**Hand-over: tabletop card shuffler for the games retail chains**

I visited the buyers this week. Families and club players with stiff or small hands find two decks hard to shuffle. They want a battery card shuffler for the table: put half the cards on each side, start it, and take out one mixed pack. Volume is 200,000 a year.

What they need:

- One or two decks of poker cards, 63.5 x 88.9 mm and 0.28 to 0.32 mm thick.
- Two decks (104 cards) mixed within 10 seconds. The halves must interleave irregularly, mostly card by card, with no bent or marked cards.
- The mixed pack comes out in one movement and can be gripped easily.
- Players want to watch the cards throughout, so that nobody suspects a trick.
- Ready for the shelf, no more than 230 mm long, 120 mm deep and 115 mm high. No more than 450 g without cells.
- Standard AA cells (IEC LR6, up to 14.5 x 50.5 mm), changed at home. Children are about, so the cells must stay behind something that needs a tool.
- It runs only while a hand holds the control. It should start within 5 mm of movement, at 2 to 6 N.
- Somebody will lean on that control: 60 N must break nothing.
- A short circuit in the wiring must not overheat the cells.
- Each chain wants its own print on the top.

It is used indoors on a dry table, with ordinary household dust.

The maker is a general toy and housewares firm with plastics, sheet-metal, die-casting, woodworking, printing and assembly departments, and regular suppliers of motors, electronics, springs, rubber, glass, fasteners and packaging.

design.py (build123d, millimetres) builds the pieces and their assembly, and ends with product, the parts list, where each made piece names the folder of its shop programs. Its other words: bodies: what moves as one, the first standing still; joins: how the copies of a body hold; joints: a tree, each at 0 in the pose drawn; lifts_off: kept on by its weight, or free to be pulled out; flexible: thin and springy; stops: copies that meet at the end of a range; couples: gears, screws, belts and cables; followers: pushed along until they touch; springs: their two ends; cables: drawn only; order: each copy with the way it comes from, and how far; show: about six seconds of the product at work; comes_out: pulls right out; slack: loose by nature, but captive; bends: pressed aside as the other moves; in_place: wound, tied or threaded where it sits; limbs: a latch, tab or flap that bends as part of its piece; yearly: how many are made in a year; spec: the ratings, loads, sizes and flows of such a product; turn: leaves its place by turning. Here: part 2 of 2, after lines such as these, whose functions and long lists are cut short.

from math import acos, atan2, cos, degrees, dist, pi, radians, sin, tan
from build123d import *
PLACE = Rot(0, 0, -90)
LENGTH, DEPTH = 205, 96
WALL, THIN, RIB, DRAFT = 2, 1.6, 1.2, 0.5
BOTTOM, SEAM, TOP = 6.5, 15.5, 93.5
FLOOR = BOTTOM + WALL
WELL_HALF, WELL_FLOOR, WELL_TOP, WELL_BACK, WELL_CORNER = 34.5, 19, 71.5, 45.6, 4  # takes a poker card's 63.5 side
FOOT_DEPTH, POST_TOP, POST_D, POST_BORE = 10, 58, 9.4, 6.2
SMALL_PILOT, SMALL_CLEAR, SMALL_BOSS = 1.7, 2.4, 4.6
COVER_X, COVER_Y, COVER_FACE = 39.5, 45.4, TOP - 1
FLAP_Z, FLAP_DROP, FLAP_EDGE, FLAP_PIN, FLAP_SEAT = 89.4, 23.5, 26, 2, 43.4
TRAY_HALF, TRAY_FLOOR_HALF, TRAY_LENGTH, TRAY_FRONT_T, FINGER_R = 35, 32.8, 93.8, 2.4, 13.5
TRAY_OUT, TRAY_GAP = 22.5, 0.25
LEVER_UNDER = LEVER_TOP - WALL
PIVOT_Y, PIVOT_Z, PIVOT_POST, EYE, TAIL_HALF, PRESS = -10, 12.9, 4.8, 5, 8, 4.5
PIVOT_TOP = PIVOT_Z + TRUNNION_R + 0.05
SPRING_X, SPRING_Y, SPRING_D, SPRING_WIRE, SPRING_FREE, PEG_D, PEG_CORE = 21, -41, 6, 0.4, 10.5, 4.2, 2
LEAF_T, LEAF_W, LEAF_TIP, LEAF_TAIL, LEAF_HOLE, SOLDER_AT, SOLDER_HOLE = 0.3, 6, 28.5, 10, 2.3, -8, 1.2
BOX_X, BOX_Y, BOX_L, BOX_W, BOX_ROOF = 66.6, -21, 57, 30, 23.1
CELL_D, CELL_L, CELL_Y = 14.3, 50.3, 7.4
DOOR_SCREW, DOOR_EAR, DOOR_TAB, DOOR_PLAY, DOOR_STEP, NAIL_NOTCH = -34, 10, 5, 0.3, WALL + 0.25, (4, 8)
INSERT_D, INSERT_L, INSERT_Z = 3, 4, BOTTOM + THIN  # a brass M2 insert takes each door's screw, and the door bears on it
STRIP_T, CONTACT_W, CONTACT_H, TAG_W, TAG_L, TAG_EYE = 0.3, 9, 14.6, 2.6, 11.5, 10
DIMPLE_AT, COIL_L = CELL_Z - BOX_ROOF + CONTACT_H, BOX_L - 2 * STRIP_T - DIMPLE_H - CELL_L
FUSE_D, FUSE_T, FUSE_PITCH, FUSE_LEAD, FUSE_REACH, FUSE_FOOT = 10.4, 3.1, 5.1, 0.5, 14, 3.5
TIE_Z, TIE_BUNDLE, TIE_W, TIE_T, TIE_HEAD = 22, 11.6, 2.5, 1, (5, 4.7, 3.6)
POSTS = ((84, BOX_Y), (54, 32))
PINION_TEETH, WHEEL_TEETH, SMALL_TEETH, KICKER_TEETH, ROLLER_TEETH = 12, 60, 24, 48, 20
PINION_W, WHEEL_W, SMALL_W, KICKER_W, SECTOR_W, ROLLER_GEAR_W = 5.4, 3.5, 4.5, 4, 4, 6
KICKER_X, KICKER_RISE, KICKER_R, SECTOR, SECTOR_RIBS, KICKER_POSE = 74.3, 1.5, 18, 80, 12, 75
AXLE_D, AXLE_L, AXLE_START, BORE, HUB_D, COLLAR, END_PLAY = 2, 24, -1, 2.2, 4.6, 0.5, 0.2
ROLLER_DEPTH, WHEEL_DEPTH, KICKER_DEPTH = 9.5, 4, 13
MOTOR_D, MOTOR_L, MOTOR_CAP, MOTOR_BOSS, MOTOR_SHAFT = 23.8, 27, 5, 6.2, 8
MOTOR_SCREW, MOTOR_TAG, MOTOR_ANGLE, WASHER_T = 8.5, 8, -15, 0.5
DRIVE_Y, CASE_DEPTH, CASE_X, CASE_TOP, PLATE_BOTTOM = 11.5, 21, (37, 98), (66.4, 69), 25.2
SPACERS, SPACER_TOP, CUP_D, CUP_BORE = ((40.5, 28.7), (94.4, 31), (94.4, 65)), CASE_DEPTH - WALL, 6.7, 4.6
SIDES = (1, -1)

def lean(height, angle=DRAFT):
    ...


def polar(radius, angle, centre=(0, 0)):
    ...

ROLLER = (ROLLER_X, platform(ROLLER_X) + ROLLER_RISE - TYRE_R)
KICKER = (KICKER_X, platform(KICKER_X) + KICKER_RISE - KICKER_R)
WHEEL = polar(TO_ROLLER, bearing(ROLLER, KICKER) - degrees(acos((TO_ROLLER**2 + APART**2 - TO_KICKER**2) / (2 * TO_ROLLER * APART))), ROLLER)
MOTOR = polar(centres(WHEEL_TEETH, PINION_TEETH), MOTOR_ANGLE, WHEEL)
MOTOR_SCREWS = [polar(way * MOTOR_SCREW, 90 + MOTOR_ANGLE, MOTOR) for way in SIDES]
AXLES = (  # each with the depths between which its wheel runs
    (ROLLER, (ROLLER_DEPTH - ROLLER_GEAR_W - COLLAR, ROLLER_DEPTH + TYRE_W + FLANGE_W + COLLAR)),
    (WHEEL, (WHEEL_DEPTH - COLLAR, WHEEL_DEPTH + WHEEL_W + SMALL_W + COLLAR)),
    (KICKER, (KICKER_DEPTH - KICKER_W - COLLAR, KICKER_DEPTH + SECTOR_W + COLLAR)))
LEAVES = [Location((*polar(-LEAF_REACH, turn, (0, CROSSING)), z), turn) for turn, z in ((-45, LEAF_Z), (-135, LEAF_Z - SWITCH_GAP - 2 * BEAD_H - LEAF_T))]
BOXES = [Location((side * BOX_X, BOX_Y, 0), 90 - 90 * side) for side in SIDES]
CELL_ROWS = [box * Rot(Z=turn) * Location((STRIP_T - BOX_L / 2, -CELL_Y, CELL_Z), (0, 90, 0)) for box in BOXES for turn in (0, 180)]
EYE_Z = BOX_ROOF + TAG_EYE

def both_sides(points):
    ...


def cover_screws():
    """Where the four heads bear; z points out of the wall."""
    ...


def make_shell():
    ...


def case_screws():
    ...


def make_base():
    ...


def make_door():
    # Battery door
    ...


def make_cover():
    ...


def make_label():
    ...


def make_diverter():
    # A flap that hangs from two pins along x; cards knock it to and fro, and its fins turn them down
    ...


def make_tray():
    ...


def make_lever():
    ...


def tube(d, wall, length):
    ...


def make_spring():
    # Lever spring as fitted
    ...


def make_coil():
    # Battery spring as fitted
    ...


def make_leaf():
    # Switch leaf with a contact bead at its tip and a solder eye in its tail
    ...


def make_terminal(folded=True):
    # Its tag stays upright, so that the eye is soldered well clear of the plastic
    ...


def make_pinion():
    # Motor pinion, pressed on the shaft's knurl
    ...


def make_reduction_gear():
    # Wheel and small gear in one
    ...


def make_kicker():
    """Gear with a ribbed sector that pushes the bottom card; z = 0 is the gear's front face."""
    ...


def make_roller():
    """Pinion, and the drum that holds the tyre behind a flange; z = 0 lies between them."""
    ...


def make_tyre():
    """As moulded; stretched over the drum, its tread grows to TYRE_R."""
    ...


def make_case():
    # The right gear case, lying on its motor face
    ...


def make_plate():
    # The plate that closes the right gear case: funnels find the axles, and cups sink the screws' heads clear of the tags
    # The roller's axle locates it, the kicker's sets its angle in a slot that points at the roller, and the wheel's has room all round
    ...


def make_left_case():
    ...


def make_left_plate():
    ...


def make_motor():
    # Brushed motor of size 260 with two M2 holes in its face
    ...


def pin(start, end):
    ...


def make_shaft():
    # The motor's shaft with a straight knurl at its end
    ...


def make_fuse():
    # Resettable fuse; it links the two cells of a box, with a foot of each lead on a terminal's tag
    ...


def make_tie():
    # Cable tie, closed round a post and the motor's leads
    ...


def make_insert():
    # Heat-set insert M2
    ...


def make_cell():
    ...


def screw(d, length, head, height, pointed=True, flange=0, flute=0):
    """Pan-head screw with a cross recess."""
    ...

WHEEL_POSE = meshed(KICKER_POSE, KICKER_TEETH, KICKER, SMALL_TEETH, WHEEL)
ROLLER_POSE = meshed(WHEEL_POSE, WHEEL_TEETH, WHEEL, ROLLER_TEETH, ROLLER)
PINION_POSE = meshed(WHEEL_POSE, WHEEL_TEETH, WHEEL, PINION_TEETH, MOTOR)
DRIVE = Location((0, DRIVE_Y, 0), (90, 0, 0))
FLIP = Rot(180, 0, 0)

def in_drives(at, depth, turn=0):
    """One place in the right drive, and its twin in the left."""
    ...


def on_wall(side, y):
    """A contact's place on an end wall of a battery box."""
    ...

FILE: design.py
if __name__ == "__main__":
    door, leaf, spring, terminal, fuse, cell = make_door(), make_leaf(), make_spring(), make_terminal(), make_fuse(), make_cell()
    motor, shaft, axle, pinion, coil, tie = make_motor(), make_shaft(), pin(0, AXLE_L), make_pinion(), make_coil(), make_tie()
    wheel, kicker, roller, tyre = make_reduction_gear(), make_kicker(), make_roller(), make_tyre()
    small, large = screw(2.2, 6.5, 4.2, 1.8), screw(2.9, 9.5, 5.5, 2.4)
    cutting = screw(2.2, 6.5, 4.2, 1.8, pointed=False, flute=2.5)

    machine_screw, washer, insert = screw(2, 5, 4, 1.6, pointed=False), tube(5, 1.4, WASHER_T), make_insert()
    rollers = in_drives(ROLLER, ROLLER_DEPTH, ROLLER_POSE)
    assembly = Compound(children=[
        Location() * make_base(),  # Base-1
        Location() * make_shell(),  # Shell-1
        Location() * make_cover(),  # Cover-1
        Location((0, 0, COVER_FACE)) * make_label(),  # Label-1
        Plane.YZ.location * Pos(0, FLAP_Z) * make_diverter(),  # Diverter-1
        Location((0, -DEPTH / 2, WELL_FLOOR), (DRAFT, 0, 0)) * Pos(0, -TRAY_GAP - TRAY_OUT) * make_tray(),  # Tray-1
        Location() * make_lever(),  # Lever-1
        *[Pos(x, y, FLOOR) * spring for x, y in both_sides([(SPRING_X, SPRING_Y)])],  # Lever spring
        *[place * leaf for place in (LEAVES[0] * Pos(Z=LEAF_T) * FLIP, LEAVES[1])],  # Switch leaf
        *[box * Pos(Z=BOTTOM) * door for box in BOXES],  # Battery door
        *[BOXES[n] * on_wall(side, y) * terminal for n, side in ((0, 1), (1, 1), (0, -1), (1, -1)) for y in (-CELL_Y, CELL_Y)],  # Battery terminal
        *[place * coil for place in CELL_ROWS],  # Battery spring
        *[place * Pos(Z=COIL_L) * cell for place in CELL_ROWS],  # Cell
        *[box * Pos(STRIP_T + (FUSE_LEAD - BOX_L) / 2, 0, BOX_ROOF + TAG_L) * fuse for box in BOXES],  # Fuse
        *[Location((x, y + (TIE_BUNDLE - POST_D) / 2 - lean(POST_TOP - TIE_Z + TIE_W / 2), TIE_Z), 225) * tie for x, y in both_sides(POSTS[1:])],  # Cable tie
        DRIVE * make_case(),  # Right gear case-1
        DRIVE * make_left_case(),  # Left gear case-1
        DRIVE * make_plate(),  # Right case plate-1
        DRIVE * make_left_plate(),  # Left case plate-1
        *[place * motor for place in in_drives(MOTOR, 0, MOTOR_ANGLE)],  # Motor
        *[place * shaft for place in in_drives(MOTOR, 0)],  # Motor shaft
        *[place * pinion for place in in_drives(MOTOR, MOTOR_SHAFT - PINION_W, PINION_POSE)],  # Pinion
        *[place * wheel for place in in_drives(WHEEL, WHEEL_DEPTH, WHEEL_POSE)],  # Reduction gear
        *[place * kicker for place in in_drives(KICKER, KICKER_DEPTH, KICKER_POSE)],  # Kicker gear
        *[place * roller for place in rollers],  # Roller hub
        *[place * tyre for place in rollers],  # Tyre
        *[place * axle for at, span in AXLES for place in in_drives(at, AXLE_START)],  # Axle
        *[place * washer for at in MOTOR_SCREWS for place in in_drives(at, WALL)],  # Motor washer
        *[place * machine_screw for at in MOTOR_SCREWS for place in in_drives(at, WALL + WASHER_T)],  # Motor screw
        *[place * small for at in SPACERS for place in in_drives(at, CASE_DEPTH)],  # Plate screw
        *[Pos(x, y, BOTTOM) * FLIP * large for x, y in case_screws()],  # Case screw
        *[Pos(x, y, POST_TOP - WALL) * FLIP * large for x, y in both_sides(POSTS)],  # Shell screw
        *[place * cutting for place in cover_screws()],  # Cover screw
        *[box * Pos(DOOR_SCREW, 0, INSERT_Z) * FLIP * insert for box in BOXES],  # Door insert
        *[box * Pos(DOOR_SCREW, 0, BOTTOM) * FLIP * machine_screw for box in BOXES],  # Door screw
        *[place * Pos(Z=LEAF_T) * small for place in LEAVES],  # Leaf screw
        Pos(0, PIVOT_Y, PIVOT_TOP) * screw(2.2, 6.5, 4.2, 1.8, flange=8),  # Lever screw-1
    ])
    assembly.move(PLACE)


def placed(x, y, z):
    """A point or a direction as the product stands."""
    return list((PLACE * Pos(x, y, z)).position)


def copies(name, *numbers):
    return [f"{name}-{n}" for n in numbers]


def made(folder, material, finish="black plastic", **more):
    return {"folder": folder, "material": material, "finish": finish, **more}


def drive_steps(n, hand):
    return {"group": f"{hand} drive", "steps": [
        {"put": [f"{hand.title()} gear case-1"]},
        {"put": [f"Motor-{n}", f"Motor shaft-{n}"], "from": REAR, "travel": 15},
        {"put": copies("Motor washer", n, n + 2), "from": FRONT, "travel": 25},
        {"put": copies("Motor screw", n, n + 2), "from": FRONT, "travel": 25},
        {"put": [f"Pinion-{n}"], "from": FRONT, "travel": 25},
        {"put": copies("Axle", n, n + 2, n + 4), "from": FRONT, "travel": 30},
        {"put": [f"Reduction gear-{n}"], "from": FRONT, "travel": 30},
        {"put": [f"Kicker gear-{n}"], "from": FRONT, "travel": 30},
        {"group": f"{hand} tyred roller", "steps": [{"put": [f"Roller hub-{n}"]}, {"put": [f"Tyre-{n}"], "from": FRONT, "travel": 12}]},
        {"put": [f"@{hand} tyred roller"], "from": FRONT, "travel": 30},
        {"put": [f"{hand.title()} case plate-1"], "from": FRONT, "travel": 20},
        {"put": copies("Plate screw", n, n + 2, n + 4), "from": FRONT, "travel": 15}]}


def wire(colour, *points):
    # A soldered lead through these points
    ways = [Vector(b) - Vector(a) for a, b in zip((points[0], *points), (*points[1:], points[-1]))]
    return {"d": 1.2, "finish": f"{colour} plastic", "through": [["frame", placed(*p), placed(*way.normalized())] for p, way in zip(points, ways)]}


def battery_lead(side, y, lane):
    """From a terminal's eye, down the end of its box and past the gear case."""
    x, y = BOX_X + BOX_L / 2, BOX_Y + y
    return [(side * x, y, z) for x, y, z in ((x, y, EYE_Z), (97.6, y, EYE_Z - 2), (98.2, y, BOX_ROOF + 2), (98.4, y + 3, lane + 4), (98, 0, lane), (94, 15, lane))]


def motor_lead(side, way, slot):
    """Up the rear post under its cable tie, and over to one of the motor's tags."""
    x, y = polar(POST_D / 2 + 1, 90 + 13 * slot, POSTS[1])
    tag_x, tag_z = polar(way * MOTOR_TAG, 90 + MOTOR_ANGLE, MOTOR)
    rise = [(x, y, z) for z in (TIE_Z - 4, TIE_Z, tag_z - 4)]
    return [(side * x, y, z) for x, y, z in (*rise, (66, 41.5, tag_z + 1.5 * (slot - way)), (tag_x, DRIVE_Y + MOTOR_L + 2, tag_z))]


def leaf_tail(n):
    return tuple((LEAVES[n] * Pos(SOLDER_AT - 1, 0, LEAF_T + 0.3)).position)


UP, DOWN, FRONT, REAR = [0, 0, 1], [0, 0, -1], placed(0, -1, 0), placed(0, 1, 0)
HANDS = ((1, "right", 1), (2, "left", -1))
TRAINS = (("motor", MOTOR), ("wheel", WHEEL), ("kicker", KICKER), ("roller", ROLLER))
MOTOR_UNIT = "small brushed DC motor 260, round can, knurled shaft, 6 V, 6500 rpm, 9 mN m and 1.1 A at stall"
SPRUNG = list(zip(copies("Battery spring", 1, 2, 3, 4), ("Battery terminal-5", "Battery terminal-2", "Battery terminal-7", "Battery terminal-4")))
OWN_THREAD = [{"male": True, "d": 2.2, "pitch": -1, "from": [0, 0, 0], "to": [0, 0, -6.5]}]
TRAY_AXIS = placed(0, *polar(-1, DRAFT))
LEAF_ROOT = Plane(PLACE * LEAVES[0] * Pos(SMALL_BOSS / 2, 0, LEAF_T / 2))

product = {
    "name": "Two-deck automatic card shuffler",
    "yearly": 200000,
    "pieces": {
        "Base": made("base", "ABS"),
        "Shell": made("shell", "ABS", "clear"),  # a clear grade, as is the diverter's
        "Cover": made("cover", "PS", "clear"),
        "Label": made("label", "PET", "clear"),  # printed with each chain's lettering only
        "Diverter": made("diverter", "ABS", "clear"),
        "Tray": made("tray", "PS", "clear"),
        "Lever": made("lever", "ABS"),
        "Lever spring": made("lever_spring", "spring steel", "steel"),
        "Switch leaf": made("switch_leaf", "phosphor bronze", "nickel", flexible=True),
        "Battery door": made("battery_door", "ABS"),
        "Battery terminal": made("battery_terminal", "steel DC01", "nickel", set=True),  # its claws are folded after fitting
        "Battery spring": made("battery_spring", "spring steel", "nickel"),
        "Right gear case": made("right_gear_case", "ABS"),
        "Left gear case": made("left_gear_case", "ABS"),
        "Right case plate": made("right_case_plate", "ABS"),
        "Left case plate": made("left_case_plate", "ABS"),
        "Pinion": made("pinion", "acetal (POM)", "white plastic"),
        "Reduction gear": made("reduction_gear", "PA6"),
        "Kicker gear": made("kicker_gear", "acetal (POM)"),
        "Roller hub": made("roller_hub", "acetal (POM)"),
        "Tyre": made("tyre", "rubber NR", "black rubber"),
        "Motor": {"bought": MOTOR_UNIT, "material": "steel", "finish": "zinc steel", "grams": 28,
                  "threads": [{"male": False, "d": 2, "pitch": 0.4, "from": [0, way * MOTOR_SCREW, 0], "to": [0, way * MOTOR_SCREW, -3]} for way in SIDES]},
        "Motor shaft": {"bought": MOTOR_UNIT, "material": "steel", "finish": "steel", "grams": 0.3},

        "Cell": {"bought": "CELL AA", "grams": 23},
        # Both motors together draw about 0.6 A under full stacks, and 1.6 A if they jam
        "Fuse": {"bought": "resettable fuse (PTC), radial leads, 60 V, holds 0.75 A, trips at 1.5 A",
                 "material": "HDPE", "finish": "yellow plastic", "grams": 0.5},  # filled polyethylene under epoxy, on tinned leads
        "Cable tie": {"bought": "cable tie 2.5 x 100, nylon, 80 N", "material": "pa66", "finish": "natural white nylon", "grams": 0.3, "flexible": True},
        "Axle": {"bought": "ISO2338 2x24"},
        "Motor washer": {"bought": "DIN137 M2"},
        "Motor screw": {"bought": "ISO7045 M2x5"},
        "Plate screw": {"bought": "TAPPING 2.2x6.5"},
        "Cover screw": {"bought": "thread-cutting pan-head screw 2.2 x 6.5, type BT", "material": "steel", "finish": "zinc steel", "grams": 0.3, "threads": OWN_THREAD},
        "Door insert": {"bought": "INSERT M2x4"},
        "Door screw": {"bought": "ISO7045 M2x5"},
        "Leaf screw": {"bought": "TAPPING 2.2x6.5"},

        "Case screw": {"bought": "TAPPING 2.9x9.5"},
        "Shell screw": {"bought": "TAPPING 2.9x9.5"},
        "Lever screw": {"bought": "washer-head tapping screw 2.2 x 6.5, head 8", "material": "steel", "finish": "zinc steel", "grams": 0.5, "threads": OWN_THREAD},
    },
    "bodies": {
        "frame": ["Base-1"], "tray": ["Tray-1"], "lever": ["Lever-1"], "diverter": ["Diverter-1"],
        **{f"{hand} {body}": [f"{name}-{n}" for name in names] for n, hand, side in HANDS for body, names in (
            ("motor", ("Motor shaft", "Pinion")), ("wheel", ("Reduction gear",)), ("kicker", ("Kicker gear",)), ("roller", ("Roller hub", "Tyre")))},
    },
    "joins": [
        ["Label-1", "Cover-1", "glue"],  # the film is self-adhesive
        *[[f"Pinion-{n}", f"Motor shaft-{n}", "press"] for n in (1, 2)],
        *[[axle, f"{hand.title()} gear case-1", "press"] for n, hand, side in HANDS for axle in copies("Axle", n, n + 2, n + 4)],
        *[[f"Tyre-{n}", f"Roller hub-{n}", "press"] for n in (1, 2)],  # stretched over the flange onto the drum
        *[[coil, plate, "solder"] for coil, plate in SPRUNG],
        *[[f"Fuse-{n}", f"Battery terminal-{k}", "solder"] for n, k in ((1, 5), (1, 6), (2, 7), (2, 8))],
        *[[f"Cable tie-{n}", "Base-1", "tie"] for n in (1, 2)],
        *[[f"Door insert-{n}", "Base-1", "press"] for n in (1, 2)],  # knurled, and pressed in hot
    ],
    "joints": [
        {"name": "tray", "type": "slide", "on": "frame", "moves": "tray", "at": placed(0, -DEPTH / 2, WELL_FLOOR), "axis": TRAY_AXIS,
         "range": [-TRAY_OUT, TRAY_LENGTH - TRAY_OUT], "comes_out": True, "lifts_off": True},
        {"name": "lever", "type": "hinge", "on": "frame", "moves": "lever", "at": placed(0, PIVOT_Y, PIVOT_Z), "axis": placed(1, 0, 0), "range": [0, PRESS]},
        {"name": "diverter", "type": "hinge", "on": "frame", "moves": "diverter", "at": [0, 0, FLAP_Z], "axis": REAR, "slack": True},  # hangs by its weight
        *[{"name": f"{hand} {body}", "type": "hinge", "on": "frame", "moves": f"{hand} {body}", "at": placed(side * x, 0, z), "axis": placed(0, -side, 0)}
          for n, hand, side in HANDS for body, (x, z) in TRAINS],
    ],
    "limbs": [{"name": "leaf", "of": "Switch leaf-1", "box": [[SMALL_BOSS / 2, -LEAF_W, -1], [LEAF_TIP + 1, LEAF_W, 1]],
               "at": list(LEAF_ROOT.origin), "axis": list(LEAF_ROOT.y_dir), "range": [0, 8]}],
    "followers": [{"joint": "leaf", "between": ["leaf", "Lever-1"], "toward": -1}],
    "bends": [["Switch leaf-2", "leaf"]],  # the switch: it is open until the lever is pressed
    "stops": [
        {"joint": "tray", "at": -TRAY_OUT, "between": ["Tray-1", "Shell-1"]},
        {"joint": "lever", "at": 0, "between": ["Lever-1", "Shell-1"]},
        {"joint": "lever", "at": PRESS, "between": ["Lever-1", "Base-1"]},
    ],
    "couples": [{"follows": f"{hand} {follower}", "drive": f"{hand} {driver}", "ratio": -ratio, "between": [f"{a}-{n}", f"{b}-{n}"]}
                for n, hand, side in HANDS for follower, driver, ratio, a, b in (
                    ("wheel", "motor", PINION_TEETH / WHEEL_TEETH, "Reduction gear", "Pinion"),
                    ("kicker", "wheel", SMALL_TEETH / KICKER_TEETH, "Kicker gear", "Reduction gear"),
                    ("roller", "wheel", WHEEL_TEETH / ROLLER_TEETH, "Roller hub", "Reduction gear"))],
    "springs": [
        *[{"copy": f"Lever spring-{n}", "from": ["frame", placed(side * SPRING_X, SPRING_Y, FLOOR)], "to": ["lever", placed(side * SPRING_X, SPRING_Y, LEVER_UNDER)]}
          for n, hand, side in HANDS],
        *[{"copy": f"Battery spring-{n}", "from": ["frame", placed(*row.position)], "to": ["frame", placed(*(row * Pos(Z=COIL_L)).position)]} for n, row in enumerate(CELL_ROWS, 1)],
    ],
    "cables": [
        wire("red", *battery_lead(1, -CELL_Y, 11.5), (80, 32, 11.5), (58, 42, 12), *motor_lead(1, 1, 0.5)),  # plus to the right motor
        wire("red", *motor_lead(1, 1, 1.5)[::-1], (47, 38, 13), (25, 35, 13), (-25, 35, 13), (-49, 41, 11), *motor_lead(-1, -1, -0.5)),  # on to the left
        wire("green", *motor_lead(1, -1, -0.5)[::-1], (52, 39.5, 10.5), (25, 41, 12), (-25, 41, 14), (-47, 39, 14.5), *motor_lead(-1, 1, 0.5)),  # the motors' return
        wire("green", *motor_lead(1, -1, -1.5)[::-1], (62, 33, 12), (56, 20, 11), (30, 17, 12.5), (25, 2, 12.5), (25, -10, 12), leaf_tail(1)),  # return to the switch
        wire("blue", leaf_tail(0), (-26, -10, 13.5), (-26, 2, 12.5), (-34, 16, 12.5), (-80, 18, 11), *battery_lead(-1, -CELL_Y, 11.5)[::-1]),  # switch to minus
        wire("blue", *battery_lead(1, CELL_Y, 17), (80, 23, 17), (30, 23, 15), (-30, 23, 15), (-80, 23, 17), *battery_lead(-1, CELL_Y, 17)[::-1]),  # the boxes in series
    ],
    "order": [
        {"put": ["Base-1"]},
        {"put": copies("Door insert", 1, 2), "from": DOWN, "travel": 15},
        {"put": copies("Battery terminal", 1, 3, 6, 8), "from": DOWN, "travel": 30},
        *[step for (coil, plate), way in zip(SPRUNG, (1, -1, -1, 1)) for step in (
            {"group": f"sprung {plate}", "steps": [{"put": [plate]}, {"put": [coil], "from": placed(way, 0, 0), "travel": 5}]},
            {"put": [f"@sprung {plate}"], "from": DOWN, "travel": 30})],
        *[{"put": [f"Fuse-{n}"], "from": placed(side, 0, 0), "travel": 5} for n, hand, side in HANDS],  # the terminals get their leads now, before the drives stand beside them
        *[step for n, hand, side in HANDS for step in (drive_steps(n, hand), {"put": [f"@{hand} drive"], "from": UP, "travel": 60})],
        {"put": copies("Case screw", 1, 2, 3, 4), "from": DOWN, "travel": 20},
        {"put": ["Switch leaf-2"], "from": UP, "travel": 20},  # each leaf has its lead soldered on before it meets the plastic
        {"put": ["Switch leaf-1"], "from": UP, "travel": 20},
        {"put": copies("Leaf screw", 1, 2), "from": UP, "travel": 20},
        {"put": copies("Cable tie", 1, 2), "in_place": "tied"},  # the motors' leads are laid and soldered just before this step
        {"put": copies("Lever spring", 1, 2), "from": UP, "travel": 20},
        {"put": ["Lever-1"], "from": UP, "travel": 20},
        {"put": ["Lever screw-1"], "from": UP, "travel": 20},
        {"put": ["Shell-1"], "from": UP, "travel": 70},
        {"put": copies("Shell screw", 1, 2, 3, 4), "from": DOWN, "travel": 70},
        {"put": ["Diverter-1"], "from": UP, "travel": 30},
        {"group": "top", "steps": [{"put": ["Cover-1"]}, {"put": ["Label-1"], "from": UP, "travel": 15}]},
        {"put": ["@top"], "from": UP, "travel": 20},
        {"put": copies("Cover screw", 1, 2), "from": FRONT, "travel": 15},
        {"put": copies("Cover screw", 3, 4), "from": REAR, "travel": 15},
        {"put": copies("Cell", 1, 2, 3, 4), "from": DOWN, "travel": 30},
        *[{"put": [f"Battery door-{n}"], "path": [placed(-4 * side, 0, -0.4), [0, 0, -20]],
           "turn": {"at": placed(side * (BOX_X + BOX_L / 2 + THIN), BOX_Y, FLOOR), "axis": placed(0, -side, 0), "angle": 5}} for n, hand, side in HANDS],
        {"put": copies("Door screw", 1, 2), "from": DOWN, "travel": 15},
        {"put": ["Tray-1"], "from": TRAY_AXIS, "travel": 80},
    ],
    "show": [
        {"move": {"tray": -TRAY_OUT}, "seconds": 0.8},
        {"move": {"lever": PRESS}, "seconds": 0.4},
        *[{"move": {"right motor": 1800 * k, "left motor": 1800 * k, "diverter": 25 * (-1) ** k}, "seconds": 0.8, "steady": True} for k in range(1, 5)],
        {"move": {"lever": 0, "diverter": 0}, "seconds": 0.4},
        {"move": {"tray": 0}, "seconds": 0.8},
    ],
    "spec": {"size": [None, 205, 100], "volts": 6, "watts": 3.6, "loads": [{"joint": "lever", "newtons": 60}]},
}
